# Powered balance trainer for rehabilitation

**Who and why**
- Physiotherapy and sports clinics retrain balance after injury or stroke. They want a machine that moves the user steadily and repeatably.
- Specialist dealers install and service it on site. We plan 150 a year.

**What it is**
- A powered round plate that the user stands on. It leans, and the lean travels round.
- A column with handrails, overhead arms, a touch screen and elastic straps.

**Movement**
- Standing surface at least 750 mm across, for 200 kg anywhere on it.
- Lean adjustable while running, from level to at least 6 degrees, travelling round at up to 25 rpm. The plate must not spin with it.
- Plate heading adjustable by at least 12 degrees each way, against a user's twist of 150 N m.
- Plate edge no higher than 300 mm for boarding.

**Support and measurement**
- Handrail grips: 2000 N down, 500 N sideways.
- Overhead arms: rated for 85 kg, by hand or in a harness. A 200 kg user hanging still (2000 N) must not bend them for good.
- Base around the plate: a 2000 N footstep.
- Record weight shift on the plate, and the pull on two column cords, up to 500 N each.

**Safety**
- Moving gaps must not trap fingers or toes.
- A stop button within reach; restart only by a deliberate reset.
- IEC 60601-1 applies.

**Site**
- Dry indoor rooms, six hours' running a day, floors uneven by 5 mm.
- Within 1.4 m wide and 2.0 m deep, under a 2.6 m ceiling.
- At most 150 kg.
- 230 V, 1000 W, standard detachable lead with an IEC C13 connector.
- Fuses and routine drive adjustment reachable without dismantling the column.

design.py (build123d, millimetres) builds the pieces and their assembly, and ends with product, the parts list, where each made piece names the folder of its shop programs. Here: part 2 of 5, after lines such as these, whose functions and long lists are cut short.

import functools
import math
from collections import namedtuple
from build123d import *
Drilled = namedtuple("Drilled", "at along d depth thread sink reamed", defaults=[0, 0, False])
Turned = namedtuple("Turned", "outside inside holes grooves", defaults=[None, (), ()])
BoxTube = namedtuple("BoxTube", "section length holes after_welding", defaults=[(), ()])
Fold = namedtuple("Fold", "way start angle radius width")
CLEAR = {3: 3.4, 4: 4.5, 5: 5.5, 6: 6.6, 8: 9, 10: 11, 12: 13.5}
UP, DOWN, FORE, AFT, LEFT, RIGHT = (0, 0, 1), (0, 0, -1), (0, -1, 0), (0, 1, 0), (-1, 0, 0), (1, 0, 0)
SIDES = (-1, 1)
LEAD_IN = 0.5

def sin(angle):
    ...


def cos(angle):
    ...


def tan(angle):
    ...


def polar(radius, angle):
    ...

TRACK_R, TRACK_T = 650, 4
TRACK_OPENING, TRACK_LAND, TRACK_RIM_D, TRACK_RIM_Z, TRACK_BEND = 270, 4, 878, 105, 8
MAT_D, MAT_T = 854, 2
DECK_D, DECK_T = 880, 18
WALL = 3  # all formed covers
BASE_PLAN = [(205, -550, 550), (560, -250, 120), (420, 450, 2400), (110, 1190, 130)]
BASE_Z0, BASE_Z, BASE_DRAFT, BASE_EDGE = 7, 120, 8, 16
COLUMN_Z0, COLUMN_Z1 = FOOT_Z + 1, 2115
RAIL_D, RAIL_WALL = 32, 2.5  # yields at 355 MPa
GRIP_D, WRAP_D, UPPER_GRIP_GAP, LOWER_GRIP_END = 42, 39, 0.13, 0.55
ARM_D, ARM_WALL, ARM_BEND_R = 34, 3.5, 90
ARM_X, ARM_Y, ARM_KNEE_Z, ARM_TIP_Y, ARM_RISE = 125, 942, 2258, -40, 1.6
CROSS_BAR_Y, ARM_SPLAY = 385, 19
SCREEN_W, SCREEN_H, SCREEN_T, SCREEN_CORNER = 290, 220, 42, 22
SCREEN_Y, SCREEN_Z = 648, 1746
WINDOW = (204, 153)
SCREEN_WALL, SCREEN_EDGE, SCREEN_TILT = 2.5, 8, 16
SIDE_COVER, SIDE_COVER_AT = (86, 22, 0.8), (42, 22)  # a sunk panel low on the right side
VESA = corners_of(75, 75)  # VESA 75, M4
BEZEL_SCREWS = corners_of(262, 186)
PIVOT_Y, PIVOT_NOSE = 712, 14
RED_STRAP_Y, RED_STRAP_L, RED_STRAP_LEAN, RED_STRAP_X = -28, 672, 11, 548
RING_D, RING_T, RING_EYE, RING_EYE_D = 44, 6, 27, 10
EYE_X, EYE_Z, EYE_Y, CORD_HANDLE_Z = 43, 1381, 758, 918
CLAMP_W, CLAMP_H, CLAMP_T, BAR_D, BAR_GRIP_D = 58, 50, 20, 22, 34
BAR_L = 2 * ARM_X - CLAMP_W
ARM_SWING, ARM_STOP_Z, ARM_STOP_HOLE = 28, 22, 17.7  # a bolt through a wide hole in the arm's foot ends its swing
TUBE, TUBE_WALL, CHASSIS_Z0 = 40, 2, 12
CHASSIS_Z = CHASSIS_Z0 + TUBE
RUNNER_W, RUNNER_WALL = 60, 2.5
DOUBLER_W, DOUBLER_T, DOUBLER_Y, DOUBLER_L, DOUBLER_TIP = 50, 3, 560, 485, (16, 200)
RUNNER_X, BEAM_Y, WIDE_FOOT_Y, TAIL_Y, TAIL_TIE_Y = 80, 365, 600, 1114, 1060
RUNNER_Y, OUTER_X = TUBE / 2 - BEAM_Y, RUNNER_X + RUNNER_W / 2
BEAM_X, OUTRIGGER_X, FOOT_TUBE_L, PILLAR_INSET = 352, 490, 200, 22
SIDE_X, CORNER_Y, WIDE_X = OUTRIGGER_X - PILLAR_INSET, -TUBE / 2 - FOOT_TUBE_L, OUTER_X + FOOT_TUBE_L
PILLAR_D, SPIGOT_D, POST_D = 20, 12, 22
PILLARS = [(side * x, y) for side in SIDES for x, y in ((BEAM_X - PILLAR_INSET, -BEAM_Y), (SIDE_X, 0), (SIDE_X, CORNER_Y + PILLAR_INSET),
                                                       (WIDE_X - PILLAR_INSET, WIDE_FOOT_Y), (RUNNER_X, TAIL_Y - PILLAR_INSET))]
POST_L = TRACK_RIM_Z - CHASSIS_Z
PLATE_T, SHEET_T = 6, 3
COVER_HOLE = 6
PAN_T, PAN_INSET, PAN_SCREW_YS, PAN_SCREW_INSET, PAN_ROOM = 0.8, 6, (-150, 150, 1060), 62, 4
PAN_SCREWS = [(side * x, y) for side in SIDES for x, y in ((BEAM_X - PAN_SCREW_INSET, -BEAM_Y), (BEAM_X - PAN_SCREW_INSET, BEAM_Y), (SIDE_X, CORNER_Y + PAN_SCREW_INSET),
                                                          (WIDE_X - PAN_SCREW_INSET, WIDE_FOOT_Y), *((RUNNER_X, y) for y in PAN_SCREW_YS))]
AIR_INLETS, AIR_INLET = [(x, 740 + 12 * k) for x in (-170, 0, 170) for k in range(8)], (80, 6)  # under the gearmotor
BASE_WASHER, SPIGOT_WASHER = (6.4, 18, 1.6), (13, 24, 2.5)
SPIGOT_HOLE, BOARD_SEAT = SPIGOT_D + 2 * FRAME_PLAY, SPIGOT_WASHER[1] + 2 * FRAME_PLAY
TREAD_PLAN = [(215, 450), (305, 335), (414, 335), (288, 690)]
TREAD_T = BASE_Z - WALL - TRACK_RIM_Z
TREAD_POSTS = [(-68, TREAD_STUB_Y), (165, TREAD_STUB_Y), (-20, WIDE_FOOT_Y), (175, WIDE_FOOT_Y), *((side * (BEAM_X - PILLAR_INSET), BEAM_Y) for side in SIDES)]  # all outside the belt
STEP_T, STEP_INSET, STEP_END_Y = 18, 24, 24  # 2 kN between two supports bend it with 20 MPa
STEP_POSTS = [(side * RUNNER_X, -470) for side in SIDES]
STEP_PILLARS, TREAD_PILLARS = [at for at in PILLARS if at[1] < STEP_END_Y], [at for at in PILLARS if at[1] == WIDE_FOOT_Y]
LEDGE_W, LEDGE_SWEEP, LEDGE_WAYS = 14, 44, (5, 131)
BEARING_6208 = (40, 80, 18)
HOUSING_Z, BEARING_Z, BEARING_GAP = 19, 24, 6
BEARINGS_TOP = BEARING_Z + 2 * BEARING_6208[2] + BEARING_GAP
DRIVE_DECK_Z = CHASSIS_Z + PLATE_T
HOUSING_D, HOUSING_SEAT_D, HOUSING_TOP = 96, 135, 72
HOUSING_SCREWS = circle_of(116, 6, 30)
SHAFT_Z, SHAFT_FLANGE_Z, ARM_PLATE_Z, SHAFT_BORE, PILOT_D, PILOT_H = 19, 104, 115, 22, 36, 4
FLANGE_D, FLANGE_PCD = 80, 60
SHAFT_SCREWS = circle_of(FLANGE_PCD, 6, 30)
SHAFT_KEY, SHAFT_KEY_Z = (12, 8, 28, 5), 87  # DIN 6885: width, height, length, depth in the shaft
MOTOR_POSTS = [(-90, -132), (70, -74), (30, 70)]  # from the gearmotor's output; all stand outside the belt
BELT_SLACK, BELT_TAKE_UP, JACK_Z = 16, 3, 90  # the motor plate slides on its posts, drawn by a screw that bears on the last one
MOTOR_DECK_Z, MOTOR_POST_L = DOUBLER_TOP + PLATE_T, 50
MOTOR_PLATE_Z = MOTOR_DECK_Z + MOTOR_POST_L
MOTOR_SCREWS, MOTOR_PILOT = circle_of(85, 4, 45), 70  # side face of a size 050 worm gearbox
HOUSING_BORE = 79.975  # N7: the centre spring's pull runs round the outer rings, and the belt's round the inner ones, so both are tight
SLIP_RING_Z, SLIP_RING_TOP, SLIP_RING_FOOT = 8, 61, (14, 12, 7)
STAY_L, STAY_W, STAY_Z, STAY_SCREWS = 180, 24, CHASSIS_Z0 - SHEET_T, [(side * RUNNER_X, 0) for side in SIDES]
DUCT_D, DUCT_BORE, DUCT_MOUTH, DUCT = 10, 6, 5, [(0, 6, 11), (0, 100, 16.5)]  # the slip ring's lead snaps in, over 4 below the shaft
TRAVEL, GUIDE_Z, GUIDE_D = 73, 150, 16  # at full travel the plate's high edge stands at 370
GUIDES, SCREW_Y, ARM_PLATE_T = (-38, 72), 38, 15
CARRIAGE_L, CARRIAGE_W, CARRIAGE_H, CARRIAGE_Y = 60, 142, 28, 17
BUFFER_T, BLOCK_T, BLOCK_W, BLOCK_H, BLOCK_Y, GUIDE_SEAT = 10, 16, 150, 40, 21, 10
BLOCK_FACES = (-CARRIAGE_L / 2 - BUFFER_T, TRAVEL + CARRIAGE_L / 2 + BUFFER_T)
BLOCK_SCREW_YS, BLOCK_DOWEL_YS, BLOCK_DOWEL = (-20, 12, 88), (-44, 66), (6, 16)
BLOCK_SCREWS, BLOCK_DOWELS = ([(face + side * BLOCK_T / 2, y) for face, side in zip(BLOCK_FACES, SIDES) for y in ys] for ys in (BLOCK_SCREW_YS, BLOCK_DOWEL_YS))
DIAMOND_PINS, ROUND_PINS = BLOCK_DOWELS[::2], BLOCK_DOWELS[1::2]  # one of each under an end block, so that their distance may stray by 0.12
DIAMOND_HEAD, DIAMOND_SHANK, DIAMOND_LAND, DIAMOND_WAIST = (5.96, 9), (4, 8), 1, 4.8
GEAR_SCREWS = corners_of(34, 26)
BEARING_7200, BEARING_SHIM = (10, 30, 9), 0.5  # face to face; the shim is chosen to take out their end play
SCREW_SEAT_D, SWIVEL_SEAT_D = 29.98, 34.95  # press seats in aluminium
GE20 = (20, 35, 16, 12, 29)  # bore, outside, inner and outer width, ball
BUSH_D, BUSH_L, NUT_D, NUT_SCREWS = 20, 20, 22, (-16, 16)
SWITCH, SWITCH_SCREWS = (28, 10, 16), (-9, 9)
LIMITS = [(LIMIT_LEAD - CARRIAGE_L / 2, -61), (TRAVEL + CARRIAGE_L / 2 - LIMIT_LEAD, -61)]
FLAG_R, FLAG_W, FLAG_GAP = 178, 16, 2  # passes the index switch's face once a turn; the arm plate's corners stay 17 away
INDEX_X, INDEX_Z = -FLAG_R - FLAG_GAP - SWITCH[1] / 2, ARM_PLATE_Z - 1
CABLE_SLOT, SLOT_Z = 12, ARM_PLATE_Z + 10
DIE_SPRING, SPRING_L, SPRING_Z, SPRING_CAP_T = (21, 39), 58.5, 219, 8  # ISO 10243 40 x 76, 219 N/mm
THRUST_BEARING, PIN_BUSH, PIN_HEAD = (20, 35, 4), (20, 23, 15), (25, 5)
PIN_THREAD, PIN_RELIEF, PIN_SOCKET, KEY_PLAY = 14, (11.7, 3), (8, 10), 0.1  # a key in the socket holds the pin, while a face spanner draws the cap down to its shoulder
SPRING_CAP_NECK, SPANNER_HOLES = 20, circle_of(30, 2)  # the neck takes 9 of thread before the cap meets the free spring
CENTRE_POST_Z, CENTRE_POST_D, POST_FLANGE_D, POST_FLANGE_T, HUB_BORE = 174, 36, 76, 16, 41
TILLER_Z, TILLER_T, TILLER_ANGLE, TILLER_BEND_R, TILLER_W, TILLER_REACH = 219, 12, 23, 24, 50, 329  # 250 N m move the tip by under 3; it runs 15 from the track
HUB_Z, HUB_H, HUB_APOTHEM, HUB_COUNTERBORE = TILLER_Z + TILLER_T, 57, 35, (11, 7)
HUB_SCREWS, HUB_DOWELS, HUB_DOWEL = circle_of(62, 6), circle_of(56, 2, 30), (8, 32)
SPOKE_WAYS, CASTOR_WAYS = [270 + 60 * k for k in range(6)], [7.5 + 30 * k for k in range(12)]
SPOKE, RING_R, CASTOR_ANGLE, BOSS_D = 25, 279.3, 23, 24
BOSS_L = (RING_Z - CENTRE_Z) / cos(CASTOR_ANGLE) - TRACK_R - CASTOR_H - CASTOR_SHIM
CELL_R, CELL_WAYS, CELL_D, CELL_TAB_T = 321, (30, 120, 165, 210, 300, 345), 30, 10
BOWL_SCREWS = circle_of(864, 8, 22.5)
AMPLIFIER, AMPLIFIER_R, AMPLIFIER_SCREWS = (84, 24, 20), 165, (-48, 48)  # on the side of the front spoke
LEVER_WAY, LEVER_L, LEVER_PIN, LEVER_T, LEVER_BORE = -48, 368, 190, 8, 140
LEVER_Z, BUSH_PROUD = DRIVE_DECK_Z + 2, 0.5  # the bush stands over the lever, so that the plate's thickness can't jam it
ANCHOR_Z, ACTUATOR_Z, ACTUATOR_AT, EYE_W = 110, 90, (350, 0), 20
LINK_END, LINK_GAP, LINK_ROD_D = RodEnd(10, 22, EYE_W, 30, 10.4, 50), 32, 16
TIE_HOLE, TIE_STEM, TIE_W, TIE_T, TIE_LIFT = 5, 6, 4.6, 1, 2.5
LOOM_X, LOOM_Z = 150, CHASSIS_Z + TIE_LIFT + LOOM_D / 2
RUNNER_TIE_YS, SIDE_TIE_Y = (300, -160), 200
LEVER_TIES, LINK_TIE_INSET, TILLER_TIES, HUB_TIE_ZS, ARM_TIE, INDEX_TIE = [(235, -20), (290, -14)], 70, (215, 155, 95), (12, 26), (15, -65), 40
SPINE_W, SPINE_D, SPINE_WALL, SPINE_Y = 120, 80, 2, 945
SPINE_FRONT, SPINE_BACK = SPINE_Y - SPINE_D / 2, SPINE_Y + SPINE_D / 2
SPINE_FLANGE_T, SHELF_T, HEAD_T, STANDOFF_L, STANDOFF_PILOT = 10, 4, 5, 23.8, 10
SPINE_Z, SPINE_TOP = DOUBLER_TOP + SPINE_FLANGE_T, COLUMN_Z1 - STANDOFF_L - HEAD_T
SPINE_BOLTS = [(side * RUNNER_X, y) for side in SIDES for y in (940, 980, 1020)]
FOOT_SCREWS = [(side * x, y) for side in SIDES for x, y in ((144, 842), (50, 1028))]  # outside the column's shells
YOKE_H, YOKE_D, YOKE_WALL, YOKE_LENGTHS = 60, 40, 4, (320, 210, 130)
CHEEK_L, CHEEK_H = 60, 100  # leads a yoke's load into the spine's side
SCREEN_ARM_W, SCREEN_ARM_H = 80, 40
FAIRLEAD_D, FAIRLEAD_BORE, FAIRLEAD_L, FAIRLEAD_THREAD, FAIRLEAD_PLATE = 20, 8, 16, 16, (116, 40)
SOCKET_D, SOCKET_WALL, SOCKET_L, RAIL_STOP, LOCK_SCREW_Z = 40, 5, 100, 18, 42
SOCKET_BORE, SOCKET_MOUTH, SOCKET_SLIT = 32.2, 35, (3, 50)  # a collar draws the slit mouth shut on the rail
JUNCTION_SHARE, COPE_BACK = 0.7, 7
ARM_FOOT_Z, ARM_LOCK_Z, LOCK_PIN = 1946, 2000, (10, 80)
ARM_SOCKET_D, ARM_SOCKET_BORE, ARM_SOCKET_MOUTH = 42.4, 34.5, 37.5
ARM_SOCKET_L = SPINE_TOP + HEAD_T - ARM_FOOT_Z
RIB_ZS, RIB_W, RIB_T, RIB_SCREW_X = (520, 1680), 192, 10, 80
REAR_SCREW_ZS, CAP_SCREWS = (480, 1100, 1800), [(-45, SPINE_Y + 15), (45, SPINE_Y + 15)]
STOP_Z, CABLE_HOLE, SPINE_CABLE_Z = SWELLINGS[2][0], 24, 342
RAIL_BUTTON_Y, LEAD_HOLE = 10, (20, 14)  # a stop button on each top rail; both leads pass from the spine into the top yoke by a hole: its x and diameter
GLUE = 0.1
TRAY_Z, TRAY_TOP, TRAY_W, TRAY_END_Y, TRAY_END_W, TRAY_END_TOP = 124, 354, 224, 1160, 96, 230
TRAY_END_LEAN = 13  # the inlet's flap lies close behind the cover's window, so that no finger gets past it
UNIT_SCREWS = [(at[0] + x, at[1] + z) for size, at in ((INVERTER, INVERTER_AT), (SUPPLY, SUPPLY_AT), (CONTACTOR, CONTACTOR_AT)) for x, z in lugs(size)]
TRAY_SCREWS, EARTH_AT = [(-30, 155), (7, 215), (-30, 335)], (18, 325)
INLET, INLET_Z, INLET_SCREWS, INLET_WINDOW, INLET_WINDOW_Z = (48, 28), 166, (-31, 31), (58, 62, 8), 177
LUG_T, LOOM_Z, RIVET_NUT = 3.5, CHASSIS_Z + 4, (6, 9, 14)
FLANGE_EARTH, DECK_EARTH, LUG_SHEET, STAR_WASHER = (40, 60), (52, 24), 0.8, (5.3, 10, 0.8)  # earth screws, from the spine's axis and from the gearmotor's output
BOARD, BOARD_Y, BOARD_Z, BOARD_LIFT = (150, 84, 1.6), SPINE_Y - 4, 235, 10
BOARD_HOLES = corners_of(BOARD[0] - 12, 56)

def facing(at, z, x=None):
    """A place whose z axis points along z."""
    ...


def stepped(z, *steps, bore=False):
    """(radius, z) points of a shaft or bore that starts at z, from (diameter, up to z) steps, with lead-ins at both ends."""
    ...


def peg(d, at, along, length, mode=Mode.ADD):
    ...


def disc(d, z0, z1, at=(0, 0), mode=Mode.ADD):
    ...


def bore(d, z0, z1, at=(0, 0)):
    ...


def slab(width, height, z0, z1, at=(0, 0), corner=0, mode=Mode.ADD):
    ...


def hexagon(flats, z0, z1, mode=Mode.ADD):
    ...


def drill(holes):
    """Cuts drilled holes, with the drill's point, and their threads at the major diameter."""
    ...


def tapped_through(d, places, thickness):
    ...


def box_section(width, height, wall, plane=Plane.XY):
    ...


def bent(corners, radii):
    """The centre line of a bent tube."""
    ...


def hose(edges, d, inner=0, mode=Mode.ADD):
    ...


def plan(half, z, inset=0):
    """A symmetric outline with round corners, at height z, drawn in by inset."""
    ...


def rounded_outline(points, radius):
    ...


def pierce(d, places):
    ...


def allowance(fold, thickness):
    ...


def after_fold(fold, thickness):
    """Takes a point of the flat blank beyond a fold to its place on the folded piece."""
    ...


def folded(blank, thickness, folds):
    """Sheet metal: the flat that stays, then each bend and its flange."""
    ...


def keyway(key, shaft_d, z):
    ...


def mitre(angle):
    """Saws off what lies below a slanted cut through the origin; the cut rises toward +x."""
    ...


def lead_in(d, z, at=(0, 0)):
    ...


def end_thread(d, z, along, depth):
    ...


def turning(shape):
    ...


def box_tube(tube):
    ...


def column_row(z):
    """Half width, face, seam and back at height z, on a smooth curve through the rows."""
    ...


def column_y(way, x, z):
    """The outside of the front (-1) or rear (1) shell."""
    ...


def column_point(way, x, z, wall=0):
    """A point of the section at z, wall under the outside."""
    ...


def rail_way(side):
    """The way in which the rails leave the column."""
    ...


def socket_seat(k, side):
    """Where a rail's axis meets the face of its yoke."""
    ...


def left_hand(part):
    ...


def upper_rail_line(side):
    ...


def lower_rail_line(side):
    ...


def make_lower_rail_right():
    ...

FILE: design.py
def make_lower_rail_left():
    return left_hand(make_lower_rail_right())


def upper_grip(side):
    line = bent(*upper_rail_line(side))
    with BuildPart() as grip:
        hose([line[2].trim(0.8, 1), line[3], line[4], line[5].trim(0, JUNCTION_SHARE - UPPER_GRIP_GAP)], GRIP_D, RAIL_D)
    return grip.part


def lower_grip(side):
    line = bent(*lower_rail_line(side))
    with BuildPart() as grip:
        hose([line[3].trim(0.1, 1), line[4], line[5], line[6].trim(0, LOWER_GRIP_END)], GRIP_D, RAIL_D)
    return grip.part


@functools.cache
def junction_wrap():
    """Grip tape over the right rail's weld, from both grips to the strap ring."""
    upper, lower = bent(*upper_rail_line(1)), bent(*lower_rail_line(1))
    run = [upper[5].trim(JUNCTION_SHARE - UPPER_GRIP_GAP, 1), upper[6].trim(0, (RED_STRAP_Y - RING_T - (upper[6] @ 0).Y) / upper[6].length)]
    branch = [lower[6].trim(LOWER_GRIP_END, 1)]
    with BuildPart() as wrap:
        hose(run, WRAP_D)
        hose(branch, WRAP_D - 2)
        hose(run, RAIL_D + GLUE, mode=Mode.SUBTRACT)
        hose(branch, RAIL_D + GLUE, mode=Mode.SUBTRACT)
    return wrap.part


def arm_line():
    """An overhead arm, from its foot in the socket."""
    rise, reach = ARM_KNEE_Z - ARM_FOOT_Z, ARM_Y - ARM_TIP_Y
    return [Vector(0, 0, 0), Vector(0, 0, rise), Vector(0, -reach, rise + reach * tan(ARM_RISE))], [ARM_BEND_R]


def arm_holes(side):
    """The lock pin goes through arm and socket from the side when the arms are parallel, and from behind when they are splayed for the harness"""
    return [Drilled((0, ARM_D / 2, ARM_STOP_Z), FORE, ARM_STOP_HOLE, ARM_D + 1),
            *(Drilled((*polar(ARM_D / 2, way), ARM_LOCK_Z - ARM_FOOT_Z), (*polar(-1, way), 0), LOCK_PIN[0] + 0.1, ARM_D + 1) for way in (0, 90 - side * ARM_SPLAY))]


def overhead_arm(side):
    with BuildPart() as arm:
        hose(bent(*arm_line()), ARM_D, ARM_D - 2 * ARM_WALL)
        drill(arm_holes(side))
    return arm.part


def make_overhead_arm_left():
    return overhead_arm(-1)


def make_overhead_arm_right():
    return overhead_arm(1)


@functools.cache
def sleeve(d, inner, length, edge):
    with BuildPart() as grip:
        disc(d, 0, length)
        fillet(grip.edges().filter_by(GeomType.CIRCLE), edge)
        bore(inner, 0, length)
    return grip.part


ARM_PLUG = Turned(stepped(0, (ARM_D - 2 * ARM_WALL - 0.3, 20), (ARM_D - 1, 24)), holes=[end_thread(8, 24, DOWN, 14)])
CROSS_BAR = Turned(stepped(0, (BAR_D, BAR_L)), holes=[end_thread(8, 0, UP, 18), end_thread(8, BAR_L, DOWN, 18)])
CLAMP_HOLES = [Drilled((side * CLAMP_W / 2, 0, CLAMP_T / 2), (-side, 0, 0), 8, 20, 16) for side in SIDES]
RING_HOLES = [Drilled((-RING_D / 2, 0, RING_T / 2), RIGHT, 3, 11, 8)]


def make_arm_plug():
    return turning(ARM_PLUG)


def make_cross_bar():
    return turning(CROSS_BAR)


def bar_clamp_blank():
    with BuildSketch() as blank:
        RectangleRounded(CLAMP_W, CLAMP_H, 9)
        with Locations((0, -CLAMP_H / 2)):
            SlotCenterToCenter(CLAMP_H, ARM_D + 0.4, 90, mode=Mode.SUBTRACT)
    return blank.face()


def make_bar_clamp():
    with BuildPart() as clamp:
        extrude(bar_clamp_blank(), CLAMP_T)
        drill(CLAMP_HOLES)
    return clamp.part


def strap_ring_blank():
    with BuildSketch() as blank:
        Circle(RING_D / 2)
        SlotCenterPoint((RING_EYE / 2, 0), (RING_EYE, 0), RING_EYE_D + 10)
        pierce(RAIL_D + 0.4, [(0, 0)])
        pierce(RING_EYE_D, [(RING_EYE, 0)])
    return blank.face()


def make_strap_ring():
    with BuildPart() as ring:
        extrude(strap_ring_blank(), RING_T)
        drill(RING_HOLES)
    return ring.part


# ======== Chassis ========
def chassis_tube(length, *stations, screws=(), ties=(), side_ties=(), section=(TUBE, TUBE, TUBE_WALL)):
    """Pillars pass through at the stations; pan screws enter from below, cable ties from above or from the right."""
    holes = ([Drilled((0, TUBE / 2, z), FORE, PILLAR_D + 0.2, TUBE + 2) for z in stations] + [Drilled((0, -TUBE / 2, z), AFT, TIE_HOLE, 5) for z in ties]
             + [Drilled((section[0] / 2, 0, z), LEFT, TIE_HOLE, 5) for z in side_ties])
    return BoxTube(section, length, holes, [Drilled((0, TUBE / 2, z), FORE, 4, 7, 5) for z in screws])


RUNNER = chassis_tube(TAIL_Y - RUNNER_Y, *(y - RUNNER_Y for x, y in SPINE_BOLTS + PILLARS if x == RUNNER_X), screws=[y - RUNNER_Y for x, y in PAN_SCREWS + STAY_SCREWS if x == RUNNER_X],
                      ties=[y - RUNNER_Y for y in RUNNER_TIE_YS], side_ties=[SIDE_TIE_Y - RUNNER_Y], section=(RUNNER_W, TUBE, RUNNER_WALL))
FRONT_BEAM = chassis_tube(2 * BEAM_X, PILLAR_INSET, 2 * BEAM_X - PILLAR_INSET, screws=[PAN_SCREW_INSET, 2 * BEAM_X - PAN_SCREW_INSET])
LONG_OUTRIGGER = chassis_tube(OUTRIGGER_X - OUTER_X, SIDE_X - OUTER_X, ACTUATOR_AT[0] - OUTER_X, ties=[LOOM_X - OUTER_X])
SHORT_OUTRIGGER = chassis_tube(BEAM_X - OUTER_X, screws=[BEAM_X - OUTER_X - PAN_SCREW_INSET], ties=[LOOM_X - OUTER_X])
FOOT_TUBE = chassis_tube(FOOT_TUBE_L, FOOT_TUBE_L - PILLAR_INSET, screws=[FOOT_TUBE_L - PAN_SCREW_INSET], ties=[LOOM_X - OUTER_X])
CROSS_TIE = chassis_tube(2 * RUNNER_X - RUNNER_W)
PILLAR_L = BASE_Z - WALL - CHASSIS_Z0
PILLAR = Turned(stepped(0, (PILLAR_D, PILLAR_L - TREAD_T - SPIGOT_WASHER[2]), (SPIGOT_D, PILLAR_L)),  # hollow: with the cover's screw out, a key from above turns the foot
                holes=[Drilled((0, 0, 0), UP, 10, PILLAR_L - 30, 32), Drilled((0, 0, PILLAR_L), DOWN, 6, 32, 14)])
THREAD_SLEEVE = Turned(stepped(0, (PILLAR_D, TUBE)), holes=tapped_through(12, [(0, 0)], TUBE))
POST, MOTOR_POST = (Turned(stepped(0, (POST_D, length)), holes=[Drilled((0, 0, 0), UP, 16, length - 31)]) for length in (POST_L, MOTOR_POST_L))
POST_THREAD, MOTOR_POST_THREAD = ([end_thread(8, length, DOWN, 18)] for length in (POST_L, MOTOR_POST_L))
ACTUATOR_POST_L = ACTUATOR_Z - EYE_W / 2 - CHASSIS_Z0  # through both walls of its outrigger, and welded to each
ACTUATOR_POST = Turned(stepped(0, (PILLAR_D, TUBE), (POST_D, ACTUATOR_POST_L)), holes=[end_thread(8, ACTUATOR_POST_L, DOWN, 16)])
CENTRE_DECK_HOLES = tapped_through(6, HOUSING_SCREWS, PLATE_T)
MOTOR_DECK_HOLES = tapped_through(5, [DECK_EARTH], PLATE_T)
INDEX_FOLD = Fold(180, 14, -90, SHEET_T, 30)
INDEX_HOLES = tapped_through(3, [(0, y) for y in SWITCH_SCREWS], SHEET_T)


def make_runner():
    return box_tube(RUNNER)


def doubler_outline():
    """Tapered, as the runner's moment falls off toward the front."""
    half = [(DOUBLER_TIP[0] / 2, 0), (DOUBLER_W / 2, DOUBLER_TIP[1]), (DOUBLER_W / 2, DOUBLER_L)]
    return rounded_outline(half + [(-x, y) for x, y in half[::-1]], 6)


def make_runner_doubler():
    with BuildPart() as doubler:
        extrude(doubler_outline(), DOUBLER_T)
        for x, y in SPINE_BOLTS:
            if x == RUNNER_X:
                bore(CLEAR[12], 0, DOUBLER_T, (0, y - DOUBLER_Y))
    return doubler.part


def make_front_beam():
    return box_tube(FRONT_BEAM)


def make_long_outrigger():
    return box_tube(LONG_OUTRIGGER)


def make_short_outrigger():
    return box_tube(SHORT_OUTRIGGER)


def make_foot_tube():
    return box_tube(FOOT_TUBE)


def make_cross_tie():
    return box_tube(CROSS_TIE)


def make_pillar():
    return turning(PILLAR)


def make_thread_sleeve():
    return turning(THREAD_SLEEVE)


def make_post():
    return turning(POST._replace(holes=POST.holes + POST_THREAD))


def make_motor_post():
    return turning(MOTOR_POST._replace(holes=MOTOR_POST.holes + MOTOR_POST_THREAD))


def make_actuator_post():
    return turning(ACTUATOR_POST)


def make_centre_deck():
    with BuildPart() as deck:
        slab(2 * RUNNER_X, 160, 0, PLATE_T, corner=10)
        bore(HOUSING_D + 0.3, 0, PLATE_T)
        drill(CENTRE_DECK_HOLES)
    return deck.part


def make_motor_deck():
    with BuildPart() as deck:
        extrude(rounded_outline([(-106, -148), (-70, -148), (88, -92), (88, -40), (50, 88), (10, 88), (-20, 20), (-70, 20), (-106, -110)], 10), PLATE_T)
        drill(MOTOR_DECK_HOLES)
    return deck.part


def make_slip_ring_stay():
    """Keeps the slip ring's foot from turning, and carries its lead out from under the shaft."""
    start, end = (Vector(at) - Vector(0, 0, STAY_Z) for at in DUCT)
    length = (end - start).length
    with BuildPart() as stay:
        slab(STAY_L, STAY_W, 0, SHEET_T, corner=3)
        slab(STAY_W, STAY_W, -SHEET_T - 0.5, SHEET_T + 2, corner=3)
        peg(DUCT_D, start, end - start, length)
        peg(DUCT_BORE, start, end - start, length, Mode.SUBTRACT)
        with Locations(facing(start, end - start, LEFT)):
            Box(DUCT_MOUTH, DUCT_D, length, align=(Align.CENTER, Align.MIN, Align.MIN), mode=Mode.SUBTRACT)
        slab(SLIP_RING_FOOT[0] + 0.6, SLIP_RING_FOOT[1] + 4, -DUCT_D, DUCT_D, corner=1, mode=Mode.SUBTRACT)
        for at in STAY_SCREWS:
            bore(CLEAR[4], 0, SHEET_T, at)
    return stay.part


def make_belly_pan():
    """Guards the belt and its pulleys from below, and lets in the cooling air."""
    with BuildPart() as pan:
        with BuildSketch():
            add(plan(BASE_PLAN, 0, PAN_INSET))
            RectangleRounded(STAY_L + 2 * PAN_ROOM, STAY_W + 2 * PAN_ROOM, PAN_ROOM, mode=Mode.SUBTRACT)
            SlotCenterPoint((0, DUCT[1][1] / 2), (0, PAN_ROOM), DUCT_D + 2 * PAN_ROOM, mode=Mode.SUBTRACT)
            with Locations(*((side * RUNNER_X, DOUBLER_Y) for side in SIDES)):
                add(Face(doubler_outline().outer_wire().offset_2d(PAN_ROOM)), mode=Mode.SUBTRACT)
            pierce(CLEAR[4], PAN_SCREWS)
            pierce(PILLAR_D + 10, PILLARS + [ACTUATOR_AT])
            with Locations(*AIR_INLETS):
                SlotOverall(*AIR_INLET, mode=Mode.SUBTRACT)
        extrude(amount=PAN_T, dir=UP)
    return pan.part


def make_tread_board():
    """Carries a foot on the base cover, between the track and the column."""
    with BuildPart() as board:
        extrude(rounded_outline(TREAD_PLAN + [(-x, y) for x, y in TREAD_PLAN[::-1]], 30), TREAD_T)
        for at in TREAD_PILLARS:
            bore(SPIGOT_HOLE, 0, TREAD_T, at)
        with Locations(*((*at, TREAD_T) for at in TREAD_POSTS)):
            CounterSinkHole(CLEAR[8] / 2, DECK_SINK / 2, counter_sink_angle=90)
    return board.part


def step_outline():
    with BuildSketch() as outline:
        add(plan(BASE_PLAN, 0, STEP_INSET))
        split(bisect_by=Plane((0, STEP_END_Y, 0), z_dir=FORE))
        Circle(TRACK_RIM_D / 2 + 2, mode=Mode.SUBTRACT)
    return outline.face()


def make_step_board():
    """Carries a foot on the base cover's front ledge; it is let onto the pillars and the two posts."""
    with BuildPart() as board:
        extrude(step_outline(), STEP_T, UP)
        for at in STEP_PILLARS + STEP_POSTS:
            bore(BOARD_SEAT, 0, STEP_T - TREAD_T, at)
        for at in STEP_PILLARS:
            bore(SPIGOT_HOLE, 0, STEP_T, at)
        with Locations(*((*at, STEP_T) for at in STEP_POSTS)):
            CounterSinkHole(CLEAR[8] / 2, DECK_SINK / 2, counter_sink_angle=90)
    return board.part


def make_ledge_strip():
    """Lets the base cover bear on the track's rim, between the two boards."""
    with BuildPart() as strip:
        with BuildSketch(Plane.XZ):
            with Locations((TRACK_RIM_D / 2, 0)):
                Rectangle(LEDGE_W, TREAD_T - TRACK_T, align=(Align.MAX, Align.MIN))
        revolve(axis=Axis.Z, revolution_arc=LEDGE_SWEEP)
    return strip.part


def index_bracket_blank():
    length = INDEX_FOLD.start + allowance(INDEX_FOLD, SHEET_T) + INDEX_Z - CHASSIS_Z - 2 * SHEET_T
    with BuildSketch() as blank:
        with Locations((-length, 0)):
            Rectangle(length + SWITCH[1] / 2, INDEX_FOLD.width, align=(Align.MIN, Align.CENTER))
        pierce(TIE_HOLE, [(-INDEX_TIE, 0)])
    return blank.face()


def make_index_bracket():
    with BuildPart() as bracket:
        folded(index_bracket_blank(), SHEET_T, [INDEX_FOLD])
        drill(INDEX_HOLES)
    return bracket.part


# ======== Orbit drive ========
HOUSING_L = HOUSING_TOP - HOUSING_Z
HOUSING = Turned(stepped(0, (HOUSING_D, DRIVE_DECK_Z - HOUSING_Z), (HOUSING_SEAT_D - 0.3, LEVER_Z + LEVER_T + BUSH_PROUD + 0.3 - HOUSING_Z), (148, HOUSING_L)),
                 stepped(0, (HOUSING_BORE, BEARINGS_TOP - HOUSING_Z), (73, HOUSING_L), bore=True),  # N7 seat of two 6208; the shoulder takes the centre spring's pull
                 grooves=[(BEARING_6208[1], 83.5, BEARING_Z - HOUSING_Z - 2.65, BEARING_Z - HOUSING_Z)])  # DIN 472
HOUSING_HOLES = [Drilled((*at, HOUSING_L), DOWN, CLEAR[6], HOUSING_TOP - DRIVE_DECK_Z + 1) for at in HOUSING_SCREWS]
SHAFT_FACE = ARM_PLATE_Z - SHAFT_Z
SHAFT = Turned(stepped(0, (BEARING_6208[0] + 0.01, SHAFT_FLANGE_Z - SHAFT_Z), (FLANGE_D, SHAFT_FACE), (PILOT_D, SHAFT_FACE + PILOT_H)),  # k6
               holes=[Drilled((0, 0, 0), UP, SHAFT_BORE, SHAFT_FACE - 20), Drilled((0, 0, SHAFT_FACE + PILOT_H), DOWN, SHAFT_BORE, 30)],
               grooves=[(BEARING_6208[0], 37.5, BEARING_Z - SHAFT_Z - 1.85, BEARING_Z - SHAFT_Z)])  # DIN 471
SHAFT_HOLES = [Drilled((*at, SHAFT_FACE), DOWN, 8, 17, 14) for at in SHAFT_SCREWS]
INNER_SPACER = Turned(stepped(0, (50, BEARING_GAP)), stepped(0, (40.2, BEARING_GAP), bore=True))
OUTER_SPACER = Turned(stepped(0, (79.8, BEARING_GAP)), stepped(0, (70, BEARING_GAP), bore=True))


def make_bearing_housing():
    with BuildPart() as housing:
        add(turning(HOUSING))
        drill(HOUSING_HOLES)
    return housing.part


def make_orbit_shaft():
    with BuildPart() as shaft:
        add(turning(SHAFT))
        keyway(SHAFT_KEY, BEARING_6208[0], SHAFT_KEY_Z - SHAFT_Z)
        slab(PILOT_D, CABLE_SLOT, SHAFT_FACE, SHAFT_FACE + PILOT_H, (-PILOT_D / 2, 0), mode=Mode.SUBTRACT)
        drill(SHAFT_HOLES)
    return shaft.part


def make_inner_spacer():
    return turning(INNER_SPACER)


def make_outer_spacer():
    return turning(OUTER_SPACER)


JACK_X = MOTOR_POSTS[-1][0]
JACK_FOLD = Fold(90, MOTOR_POSTS[-1][1] + BELT_SLACK + 18, -90, 8, 24)
JACK_TAB_Y = JACK_FOLD.start + JACK_FOLD.radius + PLATE_T
MOTOR_PLATE_HOLES = ([Drilled((x - JACK_X, y, PLATE_T), DOWN, CLEAR[8], PLATE_T + 1) for x, y in MOTOR_SCREWS]
                     + [Drilled((0, JACK_TAB_Y, JACK_Z - MOTOR_PLATE_Z), FORE, 8, PLATE_T + 7, PLATE_T + 4)])


def motor_plate_blank():
    """Its origin lies beside the gearmotor's output, in line with the tab of the jack screw."""
    half, root = JACK_FOLD.width / 2, JACK_FOLD.start - 10
    tab = [(half, root), (half, JACK_FOLD.start + allowance(JACK_FOLD, PLATE_T) + 34)]
    with BuildSketch() as blank:
        with Locations((-JACK_X, 0)):
            add(rounded_outline([(-104, -146), (-72, -146), (86, -92), (86, -40), *((JACK_X + x, y) for x, y in tab), *((JACK_X - x, y) for x, y in tab[::-1]),
                                 (-56, 44), (-56, -100), (-104, -104)], 6))
            pierce(MOTOR_PILOT + 0.3, [(0, 0)])
            with Locations(*((x, y + (BELT_SLACK - BELT_TAKE_UP) / 2) for x, y in MOTOR_POSTS)):
                SlotCenterToCenter(BELT_SLACK + BELT_TAKE_UP, CLEAR[8], 90, mode=Mode.SUBTRACT)
    return blank.face()


def make_motor_plate():
    with BuildPart() as plate:
        folded(motor_plate_blank(), PLATE_T, [JACK_FOLD])
        drill(MOTOR_PLATE_HOLES)
    return plate.part


# ======== Offset drive ========
ARM_PLATE_HOLES = (tapped_through(6, BLOCK_SCREWS, ARM_PLATE_T)
                   + [Drilled((x + along, y, ARM_PLATE_T), DOWN, 3, ARM_PLATE_T + 1, 11) for x, y in LIMITS for along in SWITCH_SCREWS]
                   + [Drilled((*at, ARM_PLATE_T), DOWN, CLEAR[8], ARM_PLATE_T + 1) for at in SHAFT_SCREWS] + [Drilled((*ARM_TIE, ARM_PLATE_T), DOWN, TIE_HOLE, TIE_STEM + 2)]
                   + [Drilled((*at, ARM_PLATE_T), DOWN, BLOCK_DOWEL[0], ARM_PLATE_T + 2, reamed=True) for at in ROUND_PINS]
                   + [Drilled((*at, ARM_PLATE_T), DOWN, DIAMOND_SHANK[0], ARM_PLATE_T + 2, reamed=True) for at in DIAMOND_PINS])
BLOCK_HOLES = ([Drilled((y, BLOCK_H / 2, BLOCK_T / 2), FORE, CLEAR[6], BLOCK_H + 1) for y in BLOCK_SCREW_YS]  # dowel holes in both edges: the far block stands upside down
               + [Drilled((y, side * BLOCK_H / 2, BLOCK_T / 2), (0, -side, 0), BLOCK_DOWEL[0], BLOCK_DOWEL[1] / 2 + 1.5, reamed=True) for y in BLOCK_DOWEL_YS for side in SIDES])
NUT_HOLES = [Drilled((SCREW_Y + along, 0, CARRIAGE_L), DOWN, 4, 13, 10) for along in NUT_SCREWS]
SWIVEL_SEAT, SWIVEL_CLEAR_D = (CARRIAGE_H + GE20[3]) / 2, 31


def make_arm_plate():
    with BuildPart() as plate:
        with BuildSketch():
            with Locations((TRAVEL / 2, 14)):
                RectangleRounded(BLOCK_FACES[1] - BLOCK_FACES[0] + 2 * BLOCK_T + 6, 172, 6)
            RectangleRounded(FLAG_R, FLAG_W, 2, align=(Align.MIN, Align.CENTER))
            with Locations((82, 14)):
                RectangleRounded(50, 90, 20, mode=Mode.SUBTRACT)
            pierce(PILOT_D + 0.3, [(0, 0)])
            with Locations((-50, 0)):
                Rectangle(100, CABLE_SLOT, mode=Mode.SUBTRACT)
        extrude(amount=ARM_PLATE_T)
        drill(ARM_PLATE_HOLES)
    return plate.part


def make_end_block():
    with BuildPart() as block:
        slab(BLOCK_W, BLOCK_H, 0, BLOCK_T, (BLOCK_Y, 0))
        for y in GUIDES:
            bore(GUIDE_D, BLOCK_T - GUIDE_SEAT, BLOCK_T, (y, 0))
            lead_in(GUIDE_D, BLOCK_T, (y, 0))
        bore(SCREW_SEAT_D, BLOCK_T - BEARING_7200[2], BLOCK_T, (SCREW_Y, 0))  # N7 seat of a 7200
        lead_in(BEARING_7200[1], BLOCK_T, (SCREW_Y, 0))
        bore(20, 0, BLOCK_T, (SCREW_Y, 0))
        for x, y in GEAR_SCREWS:
            bore(CLEAR[5], 0, BLOCK_T, (SCREW_Y + x, y))
        drill(BLOCK_HOLES)
    return block.part


def make_carriage():
    with BuildPart() as carriage:
        slab(CARRIAGE_W, CARRIAGE_H, 0, CARRIAGE_L, (CARRIAGE_Y, 0))
        for y, d in ((GUIDES[0], BUSH_D), (GUIDES[1], BUSH_D), (SCREW_Y, NUT_D)):
            bore(d, 0, CARRIAGE_L, (y, 0))
            lead_in(d, CARRIAGE_L, (y, 0))
        drill(NUT_HOLES)
        with Locations(facing((0, -CARRIAGE_H / 2, CARRIAGE_L / 2), FORE)):  # seat of a GE20, which the centre spring pulls up against the shoulder
            bore(SWIVEL_SEAT_D, -SWIVEL_SEAT, 0)
            bore(SWIVEL_CLEAR_D, -CARRIAGE_H, 0)
            lead_in(GE20[1], 0)
    return carriage.part


def make_buffer():
    with BuildPart() as buffer:
        disc(25, 0, BUFFER_T)
        bore(GUIDE_D - 0.5, 0, BUFFER_T)
    return buffer.part

# ======== Centre post, tiller, carrier and plate ========
PIN_SHOULDER = round(SPRING_Z + SPRING_L - SPRING_CAP_NECK - GUIDE_Z + GE20[2] / 2 + PIN_HEAD[1], 1)
SPRING_CAP_L = SPRING_CAP_NECK + SPRING_CAP_T
CENTRE_PIN_L = PIN_SHOULDER + SPRING_CAP_L - LEAD_IN
PIN_STEPS = [(GE20[0] + 0.01, PIN_HEAD[1] + GE20[2]), (PIN_BUSH[0] - 0.04, PIN_SHOULDER)]  # k6 in the swivel, f7 in the bushes
CENTRE_PIN = Turned(stepped(0, PIN_HEAD, *PIN_STEPS, (PIN_THREAD, CENTRE_PIN_L)), holes=[Drilled((0, 0, CENTRE_PIN_L), DOWN, PIN_SOCKET[0], PIN_SOCKET[1] + 2, sink=PIN_SOCKET[0] + 0.6)],
                    grooves=[(PIN_THREAD, PIN_RELIEF[0], PIN_SHOULDER, PIN_SHOULDER + PIN_RELIEF[1])])
SPRING_CAP = Turned(stepped(0, (PIN_BUSH[0], SPRING_CAP_NECK), (DIE_SPRING[1], SPRING_CAP_L)), holes=[end_thread(PIN_THREAD, 0, UP, SPRING_CAP_L + 5)])
SPRING_CAP_HOLES = [Drilled((*at, SPRING_CAP_L), DOWN, 5, SPRING_CAP_T + 1) for at in SPANNER_HOLES]
CENTRE_POST_L, SPRING_SEAT = TILLER_Z - CENTRE_POST_Z, SPRING_Z - THRUST_BEARING[2] - CENTRE_POST_Z
CENTRE_POST = Turned(stepped(0, (CENTRE_POST_D, CENTRE_POST_L - POST_FLANGE_T), (POST_FLANGE_D, CENTRE_POST_L)),
                     stepped(0, (PIN_BUSH[1], SPRING_SEAT), (HUB_BORE, CENTRE_POST_L), bore=True))  # H7 for two wrapped bushes
CENTRE_POST_HOLES = [Drilled((*at, CENTRE_POST_L), DOWN, 6, POST_FLANGE_T + 5, POST_FLANGE_T + 3) for at in HUB_SCREWS]
TILLER_FOLD = Fold(SPOKE_WAYS[0], 120, -TILLER_ANGLE, TILLER_BEND_R, TILLER_W)
TILLER_SLOPE = after_fold(TILLER_FOLD, TILLER_T)
TILLER_TIE_SEATS = [flat * facing((TILLER_W / 2, -reach, TILLER_T / 2), RIGHT, AFT) for flat, reach in zip((TILLER_SLOPE, TILLER_SLOPE, Pos()), TILLER_TIES)]
# Centre post, tiller and hub are screwed together, drilled and reamed in one pass from the post's flange, and kept as a set. 280 N m shear each dowel with 100 MPa.
POST_DOWEL_HOLES = [Drilled((*at, CENTRE_POST_L - POST_FLANGE_T), UP, HUB_DOWEL[0], POST_FLANGE_T + 2, reamed=True) for at in HUB_DOWELS]
TILLER_DOWEL_HOLES = [Drilled((*at, 0), UP, HUB_DOWEL[0], TILLER_T + 2, reamed=True) for at in HUB_DOWELS]
HUB_DOWEL_HOLES = [Drilled((*at, 0), UP, HUB_DOWEL[0], (HUB_DOWEL[1] - TILLER_T) / 2 + 2, reamed=True) for at in HUB_DOWELS]
SPOKE_TUBE = BoxTube((SPOKE, SPOKE, TUBE_WALL), RING_R - SPOKE / 2 - HUB_APOTHEM - 0.3,
                     [Drilled((SPOKE / 2, 0, AMPLIFIER_R - HUB_APOTHEM + along), LEFT, 2.9, 5) for along in AMPLIFIER_SCREWS])
BOSS_HOLES = [end_thread(10, BOSS_L, DOWN, BOSS_L + 7)]
RING_SWEEP = 359.8


def make_centre_pin():
    with BuildPart() as pin:
        add(turning(CENTRE_PIN))
        hexagon(PIN_SOCKET[0] + KEY_PLAY, CENTRE_PIN_L - PIN_SOCKET[1], CENTRE_PIN_L, Mode.SUBTRACT)
    return pin.part


def make_spring_cap():
    with BuildPart() as cap:
        add(turning(SPRING_CAP))
        drill(SPRING_CAP_HOLES)
    return cap.part


def make_centre_post():
    with BuildPart() as post:
        add(turning(CENTRE_POST))
        drill(CENTRE_POST_HOLES + POST_DOWEL_HOLES)
    return post.part


def tiller_blank():
    half, knee, tip = TILLER_W / 2, TILLER_TIES[0] + 10, TILLER_REACH + 14
    with BuildSketch() as blank:
        Polygon((-half, 0), (-half, -knee), (-13, -tip), (13, -tip), (half, -knee), (half, 0), align=None)
        Circle(POST_FLANGE_D / 2 + 2)
        fillet(blank.vertices().filter_by_position(Axis.Y, -tip - 1, -1), 10)
        pierce(HUB_BORE, [(0, 0)])
    return blank.face()


def tiller_holes():
    """The link's screw ends inside the tapped tip."""
    tip = TILLER_SLOPE * Pos(0, -TILLER_REACH, TILLER_T)
    return ([Drilled((*at, TILLER_T), DOWN, CLEAR[6], TILLER_T + 1) for at in HUB_SCREWS]
            + [Drilled(spot(seat), way_of(seat, DOWN), TIE_HOLE, TIE_STEM + 2) for seat in TILLER_TIE_SEATS]
            + [Drilled(spot(tip), way_of(tip, DOWN), LINK_END.thread, TILLER_T + 8, TILLER_T + 5)])


def make_tiller():
    with BuildPart() as arm:
        folded(tiller_blank(), TILLER_T, [TILLER_FOLD])
        drill(tiller_holes() + TILLER_DOWEL_HOLES)
    return arm.part


def make_hub():
    with BuildPart() as hub:
        hexagon(2 * HUB_APOTHEM, 0, HUB_H)
        bore(HUB_BORE, 0, HUB_H)
        lead_in(HUB_BORE, HUB_H)
        with Locations(*((*at, HUB_H) for at in HUB_SCREWS)):
            CounterBoreHole(CLEAR[6] / 2, HUB_COUNTERBORE[0] / 2, HUB_COUNTERBORE[1])
        drill(HUB_DOWEL_HOLES)
    return hub.part


def make_spoke():
    return box_tube(SPOKE_TUBE)


def make_carrier_ring():
    with BuildPart() as ring:
        revolve(box_section(SPOKE, SPOKE, TUBE_WALL, Plane((RING_R, 0, 0), RIGHT, FORE)), Axis.Z, RING_SWEEP)
    return ring.part


def make_castor_boss():
    with BuildPart() as boss:
        disc(BOSS_D, -BOSS_D, BOSS_L)
        mitre(CASTOR_ANGLE)
        drill(BOSS_HOLES)
    return boss.part


def make_cell_tab():
    with BuildPart() as tab:
        slab(68, CELL_D, 0, CELL_TAB_T, (-18, 0), 8)
        bore(CLEAR[8], 0, CELL_TAB_T)
    return tab.part


DECK_PILOTS = [Drilled((*at, 0), UP, 2.5, 14) for at in BOWL_SCREWS]
DECK_SINK = 18
CELLS = [polar(CELL_R, way) for way in CELL_WAYS]


def make_standing_plate():
    with BuildPart() as plate:
        disc(DECK_D, 0, DECK_T)
        with Locations(*((*at, DECK_T) for at in CELLS)):
            CounterSinkHole(CLEAR[8] / 2, DECK_SINK / 2, counter_sink_angle=90)
        drill(DECK_PILOTS)
    return plate.part


def make_mat():
    with BuildPart() as mat:
        disc(MAT_D, 0, MAT_T)
        for at in CELLS:
            bore(DECK_SINK + 1, 0, MAT_T, at)
    return mat.part


# ======== Asymmetry drive ========
def on_tiller(reach, z):
    """A place on the tiller beyond its fold, with the plate level."""
    return Pos(0, 0, TILLER_Z) * TILLER_SLOPE * Pos(0, -reach, z)


ANCHOR = Vector(*polar(LEVER_L, LEVER_WAY), ANCHOR_Z)
TILLER = on_tiller(TILLER_REACH, -EYE_W / 2)
LINK_L = round((TILLER.position - ANCHOR).length)
LINK_ROD_L = LINK_L - 2 * LINK_GAP
LINK_ROD = Turned(stepped(0, (LINK_ROD_D, LINK_ROD_L)), holes=[end_thread(10, 0, UP, 24), end_thread(10, LINK_ROD_L, DOWN, 24)])
ANCHOR_BOSS_L, PIN_BOSS_L = (z - EYE_W / 2 - LEVER_Z for z in (ANCHOR_Z, ACTUATOR_Z))
ANCHOR_BOSS = Turned(stepped(0, (POST_D, ANCHOR_BOSS_L)), holes=[end_thread(10, ANCHOR_BOSS_L, DOWN, 19)])
PIN_BOSS = Turned(stepped(0, (POST_D, PIN_BOSS_L)), holes=tapped_through(8, [(0, 0)], PIN_BOSS_L))
LEVER_HOLES = [Drilled((*at, LEVER_T), DOWN, TIE_HOLE, LEVER_T + 1) for at in LEVER_TIES]


def make_swing_lever():
    with BuildPart() as lever:
        with BuildSketch():
            add(rounded_outline([(0, -58), (LEVER_L + 20, -19), (LEVER_L + 20, 19), (0, 58)], 15))
            Circle(LEVER_BORE / 2 + 16)
            pierce(LEVER_BORE + 0.3, [(0, 0)])
            pierce(POST_D + 0.3, [(LEVER_PIN, 0), (LEVER_L, 0)])
            SlotCenterPoint((128, 0), (142, 0), 40, mode=Mode.SUBTRACT)
        extrude(amount=LEVER_T)
        drill(LEVER_HOLES)
    return lever.part


def make_anchor_boss():
    return turning(ANCHOR_BOSS)


def make_pin_boss():
    return turning(PIN_BOSS)


def make_link_rod():
    return turning(LINK_ROD)


# ======== Spine ========
YOKE_SECTION = (YOKE_H, YOKE_D, YOKE_WALL)
SPINE = BoxTube((SPINE_W, SPINE_D, SPINE_WALL), SPINE_TOP - SPINE_Z,
                [Drilled((side * SPINE_W / 2, 0, SPINE_CABLE_Z - SPINE_Z), (-side, 0, 0), CABLE_HOLE, 5) for side in SIDES]
                + [Drilled((-SPINE_W / 2, BOARD_Y + y - SPINE_Y, BOARD_Z + up - SPINE_Z), RIGHT, 3, 7, 5) for up, y in BOARD_HOLES]
                + [Drilled((0, -SPINE_D / 2, z - SPINE_Z), AFT, CABLE_HOLE, 5) for z in (STOP_Z, SCREEN_Z)]
                + [Drilled((LEAD_HOLE[0], -SPINE_D / 2, socket_seat(0, 1).Z - SPINE_Z), AFT, LEAD_HOLE[1], 5)]
                + [Drilled((0, SPINE_D / 2, z - SPINE_Z), FORE, STANDOFF_PILOT, 5) for z in REAR_SCREW_ZS]
                + [Drilled((x, SPINE_D / 2, z - SPINE_Z), FORE, RIVET_NUT[1], 5) for x, z in TRAY_SCREWS]
                + [Drilled((x, SPINE_D / 2, z - SPINE_Z), FORE, 6, 5) for x, z in UNIT_SCREWS if abs(x) < SPINE_W / 2 - 10])  # room for the screws' tips
YOKES = [BoxTube(YOKE_SECTION, length, [Drilled((0, YOKE_D / 2, length / 2 + socket_seat(k, side).X), FORE, 10, 5) for side in SIDES]
                 + [Drilled((YOKE_H / 2, 0, length / 2 + side * EYE_X), LEFT, POST_D + 0.2, 5) for side in SIDES if k == 2]
                 + [Drilled((0, -YOKE_D / 2, length / 2 + LEAD_HOLE[0]), AFT, LEAD_HOLE[1], 5)] * (k == 0))
         for k, length in enumerate(YOKE_LENGTHS)]  # the holes in front locate the jig in which a rail's three sockets are welded; those on top take the load cells' bosses, and the one behind lets in the rail buttons' leads
SCREEN_ARM = BoxTube((SCREEN_ARM_W, SCREEN_ARM_H, TUBE_WALL), SPINE_FRONT - PIVOT_Y + PIVOT_NOSE, [Drilled((-SCREEN_ARM_W / 2, 0, SPINE_FRONT - PIVOT_Y), RIGHT, 8.2, SCREEN_ARM_W + 2)])
CORD_STRUT = BoxTube(SPOKE_TUBE.section, SPINE_FRONT - EYE_Y - FAIRLEAD_L - PLATE_T)
FAIRLEAD_HOLES = tapped_through(FAIRLEAD_THREAD, [(side * EYE_X, 0) for side in SIDES], PLATE_T)
SOCKET_MITRE = rail_way(1).get_angle(Vector(FORE))
SOCKET_HOLES = [Drilled((SOCKET_D / 2, 0, LOCK_SCREW_Z), LEFT, 8, 13, 10)]
ARM_SOCKET_HOLES = {side: [Drilled((0, 0, ARM_SOCKET_L), DOWN, ARM_SOCKET_BORE, ARM_SOCKET_L + 1, sink=ARM_SOCKET_MOUTH),
                           Drilled((*polar(ARM_SOCKET_D / 2, 90 + side * ARM_SWING / 2), ARM_STOP_Z), (*polar(-1, 90 + side * ARM_SWING / 2), 0), 10.2, ARM_SOCKET_D + 1),
                           *(Drilled((*polar(ARM_SOCKET_D / 2, way), ARM_LOCK_Z - ARM_FOOT_Z), (*polar(-1, way), 0), LOCK_PIN[0] + 0.1, ARM_SOCKET_D + 1) for way in (0, 90))] for side in SIDES}
SHELF_HOLES = tapped_through(5, [(x, y - SPINE_Y) for x, y in FOOT_SCREWS], SHELF_T)
FLANGE_HOLES = tapped_through(5, [FLANGE_EARTH], SPINE_FLANGE_T)
STANDOFF = Turned(stepped(0, (STANDOFF_PILOT - 0.1, SPINE_WALL), (14, SPINE_WALL + STANDOFF_L)), holes=[end_thread(5, SPINE_WALL + STANDOFF_L, DOWN, 12)])
RIB_HOLES = [Drilled((side * RIB_SCREW_X, 0, RIB_T / 2), FORE, 2.8, 16) for side in SIDES]


def make_spine():
    return box_tube(SPINE)


def make_spine_flange():
    with BuildPart() as flange:
        half = [(66, -53), (100, -19), (100, 93)]
        extrude(rounded_outline(half + [(-x, y) for x, y in half[::-1]], 8), SPINE_FLANGE_T)
        slab(SPINE_W - 24, SPINE_D - 24, 0, SPINE_FLANGE_T, corner=12, mode=Mode.SUBTRACT)
        for x, y in SPINE_BOLTS:
            bore(CLEAR[12], 0, SPINE_FLANGE_T, (x, y - SPINE_Y))
        drill(FLANGE_HOLES)
    return flange.part


def round_the_spine(thickness):
    """Room for the tube's tolerance; the plate is welded against its back."""
    slab(SPINE_W + 1, SPINE_D + 1, 0, thickness, (0, -0.5), 2 * SPINE_WALL, Mode.SUBTRACT)


def make_foot_shelf():
    half = [(56, -49), (146, -116), (157, -100), (69, -24), (69, 44), (58, 93), (42, 93), (34, 48)]
    with BuildPart() as shelf:
        extrude(rounded_outline(half + [(-x, y) for x, y in half[::-1]], 6), SHELF_T)
        round_the_spine(SHELF_T)
        drill(SHELF_HOLES)
    return shelf.part


def make_top_yoke():
    return box_tube(YOKES[0])


def make_middle_yoke():
    return box_tube(YOKES[1])


def make_low_yoke():
    return box_tube(YOKES[2])


def make_yoke_cap():
    """Welded on all round, it keeps the yoke's end square under the rail's moment."""
    with BuildPart() as cap:
        slab(YOKE_H - YOKE_WALL, YOKE_D - YOKE_WALL, 0, SHEET_T, corner=1.5 * YOKE_WALL)
    return cap.part


def make_yoke_cheek():
    with BuildPart() as cheek:
        extrude(rounded_outline([(0, -CHEEK_H / 2), (CHEEK_L, -YOKE_H / 2), (CHEEK_L, YOKE_H / 2), (0, CHEEK_H / 2)], 4), SHEET_T)
    return cheek.part


def make_cord_strut():
    return box_tube(CORD_STRUT)


def make_fairlead_plate():
    with BuildPart() as plate:
        slab(*FAIRLEAD_PLATE, 0, PLATE_T, (0, -5), 14)
        drill(FAIRLEAD_HOLES)
    return plate.part


def make_screen_arm():
    return box_tube(SCREEN_ARM)


def make_rail_socket():
    with BuildPart() as socket:
        disc(SOCKET_D, -SOCKET_D, SOCKET_L)
        mitre(SOCKET_MITRE)
        drill([Drilled((0, 0, SOCKET_L), DOWN, SOCKET_BORE, SOCKET_L + SOCKET_D, sink=SOCKET_MOUTH), *SOCKET_HOLES])
        with BuildSketch(Plane((0, 0, SOCKET_L), UP, LEFT)):
            SlotOverall(2 * SOCKET_SLIT[1], SOCKET_SLIT[0])
        extrude(amount=SOCKET_D, mode=Mode.SUBTRACT)
    return socket.part


def arm_socket(side):
    with BuildPart() as socket:
        disc(ARM_SOCKET_D, 0, ARM_SOCKET_L)
        drill(ARM_SOCKET_HOLES[side])
    return socket.part


def make_arm_socket_left():
    return arm_socket(-1)


def make_arm_socket_right():
    return arm_socket(1)


def head_outline():
    half = [(68, -50), (ARM_X + 28, ARM_Y - SPINE_Y - 24), (ARM_X + 28, ARM_Y - SPINE_Y + 21), (68, 50)]
    return rounded_outline(half + [(-x, y) for x, y in half[::-1]], 24)


def make_socket_plate():
    with BuildPart() as plate:
        extrude(head_outline(), HEAD_T)
        round_the_spine(HEAD_T)
    return plate.part


def make_head_plate():
    with BuildPart() as plate:
        extrude(head_outline(), HEAD_T)
        slab(60, 50, 0, HEAD_T, corner=12, mode=Mode.SUBTRACT)
        for side in SIDES:
            bore(ARM_SOCKET_D + 0.3, 0, HEAD_T, (side * ARM_X, ARM_Y - SPINE_Y))
        for x, y in CAP_SCREWS:
            bore(STANDOFF_PILOT + 0.1, 0, HEAD_T, (x, y - SPINE_Y))
    return plate.part


def make_standoff():
    return turning(STANDOFF)


def make_shell_bar():
    with BuildPart() as bar:
        with BuildSketch():
            RectangleRounded(200, 30, 4)
            with Locations(*((side * RIB_SCREW_X, 0) for side in SIDES)):
                SlotOverall(16, 4, mode=Mode.SUBTRACT)
        extrude(amount=SHEET_T)
    return bar.part


def shell_rib(z):
    """Bonded inside the front shell, it stiffens it and takes the screws of a shell bar."""
    points = [max((column_point(-1, RIB_W * k / 12, z + side * RIB_T / 2, WALL + GLUE) for side in SIDES), key=lambda p: p.Y) for k in range(-6, 7)]
    points = [(p.X, p.Y - SPINE_FRONT + SHEET_T) for p in points]
    with BuildPart() as rib:
        with BuildSketch():
            with BuildLine():
                for k in range(0, 12, 2):
                    ThreePointArc(*points[k:k + 3])
                Polyline(points[-1], (points[-1][0], 0), (points[0][0], 0), points[0])
            make_face()
            RectangleRounded(SPINE_W + 10, 140, 30, mode=Mode.SUBTRACT)
        extrude(amount=RIB_T, dir=UP)
        drill(RIB_HOLES)
    return rib.part


def make_low_shell_rib():
    return shell_rib(RIB_ZS[0])


def make_high_shell_rib():
    return shell_rib(RIB_ZS[1])


def make_top_cap():
    half = column_row(COLUMN_Z1)[0]
    with BuildPart() as cap:
        with BuildSketch():
            with BuildLine():
                for way in SIDES:
                    points = [(x, column_y(way, x, COLUMN_Z1) - SPINE_Y) for x in (half * k / 6 for k in range(-6, 7))]
                    for k in range(0, 12, 2):
                        ThreePointArc(*points[k:k + 3])
            make_face()
            pierce(ARM_D + 2, [(side * ARM_X, ARM_Y - SPINE_Y) for side in SIDES])
            pierce(COVER_HOLE, [(x, y - SPINE_Y) for x, y in CAP_SCREWS])
        extrude(amount=WALL, dir=UP)
    return cap.part


# ======== Screen ========
WASHER_T, PIVOT_SLEEVE_D, PIVOT_SLEEVE_L = 1.6, 12, SCREEN_ARM_W - 2 * TUBE_WALL - 0.2
EAR_X = SCREEN_ARM_W / 2 + WASHER_T
SCREEN_FOLDS = [Fold(way, EAR_X - SHEET_T, 90, SHEET_T, 24) for way in (0, 180)]
BEZEL_T, SCREEN_CABLE_HOLE = SCREEN_T - SCREEN_WALL, 20


def screen_bracket_blank():
    fold = SCREEN_FOLDS[0]
    pivot = fold.start + allowance(fold, SHEET_T) + PIVOT_Y - SCREEN_Y - SCREEN_T - 2 * SHEET_T
    with BuildSketch() as blank:
        RectangleRounded(92, 92, 6)
        with Locations(*((side * (fold.start + 17), 0) for side in SIDES)):
            RectangleRounded(40, fold.width + 8, 1.5, mode=Mode.SUBTRACT)
        SlotCenterToCenter(2 * pivot, fold.width)
        pierce(8.3, [(-pivot, 0), (pivot, 0)])
        pierce(CLEAR[4], VESA)
        pierce(SCREEN_CABLE_HOLE, [(0, 0)])
    return blank.face()


def make_screen_bracket():
    with BuildPart() as bracket:
        folded(screen_bracket_blank(), SHEET_T, SCREEN_FOLDS)
    return bracket.part


def make_pivot_sleeve():
    """Keeps the pivot screw from squeezing the screen's arm."""
    with BuildPart() as tube:
        disc(PIVOT_SLEEVE_D, 0, PIVOT_SLEEVE_L)
        bore(CLEAR[8], 0, PIVOT_SLEEVE_L)
    return tube.part


def make_screen_bezel():
    with BuildPart() as bezel:
        slab(SCREEN_W, SCREEN_H, 0, BEZEL_T, corner=SCREEN_CORNER)
        fillet(bezel.edges().group_by(Axis.Z)[0], SCREEN_EDGE)
        offset(amount=-SCREEN_WALL, openings=bezel.faces().sort_by(Axis.Z)[-1])
        slab(*WINDOW, 0, SCREEN_WALL, corner=3, mode=Mode.SUBTRACT)
        with BuildSketch(Plane((SCREEN_W / 2, *SIDE_COVER_AT), AFT, LEFT)):
            RectangleRounded(*SIDE_COVER[:2], 4)
        extrude(amount=SIDE_COVER[2], mode=Mode.SUBTRACT)
        for at in BEZEL_SCREWS:
            disc(9, SCREEN_WALL - 1, BEZEL_T, at)
            bore(2.8, BEZEL_T - 16, BEZEL_T, at)
    return bezel.part


def make_screen_back():
    with BuildPart() as back:
        with BuildSketch():
            RectangleRounded(SCREEN_W, SCREEN_H, SCREEN_CORNER)
            pierce(4, BEZEL_SCREWS)
            pierce(CLEAR[4], VESA)
            pierce(SCREEN_CABLE_HOLE, [(0, 0)])
            with GridLocations(50, SCREEN_H - 24, 4, 2):  # vents
                SlotOverall(38, 4, mode=Mode.SUBTRACT)
        extrude(amount=SCREEN_WALL)
    return back.part


# ======== Electrics ========
TRAY_Y = SPINE_BACK + 30
TRAY_FOLDS = [Fold(90, TRAY_END_Y - TRAY_Y - 2 * SHEET_T, 90 + TRAY_END_LEAN, SHEET_T, TRAY_END_W), Fold(270, TRAY_Y - SPINE_BACK - 2 * SHEET_T, 90, SHEET_T, TRAY_W)]
INLET_WAY = Vector(0, cos(TRAY_END_LEAN), sin(TRAY_END_LEAN))
INLET_SEAT = facing((0, TRAY_FOLDS[0].start, 2 * SHEET_T), INLET_WAY, LEFT) * Pos(0, INLET_Z - TRAY_Z - 2 * SHEET_T, 2 * SHEET_T)
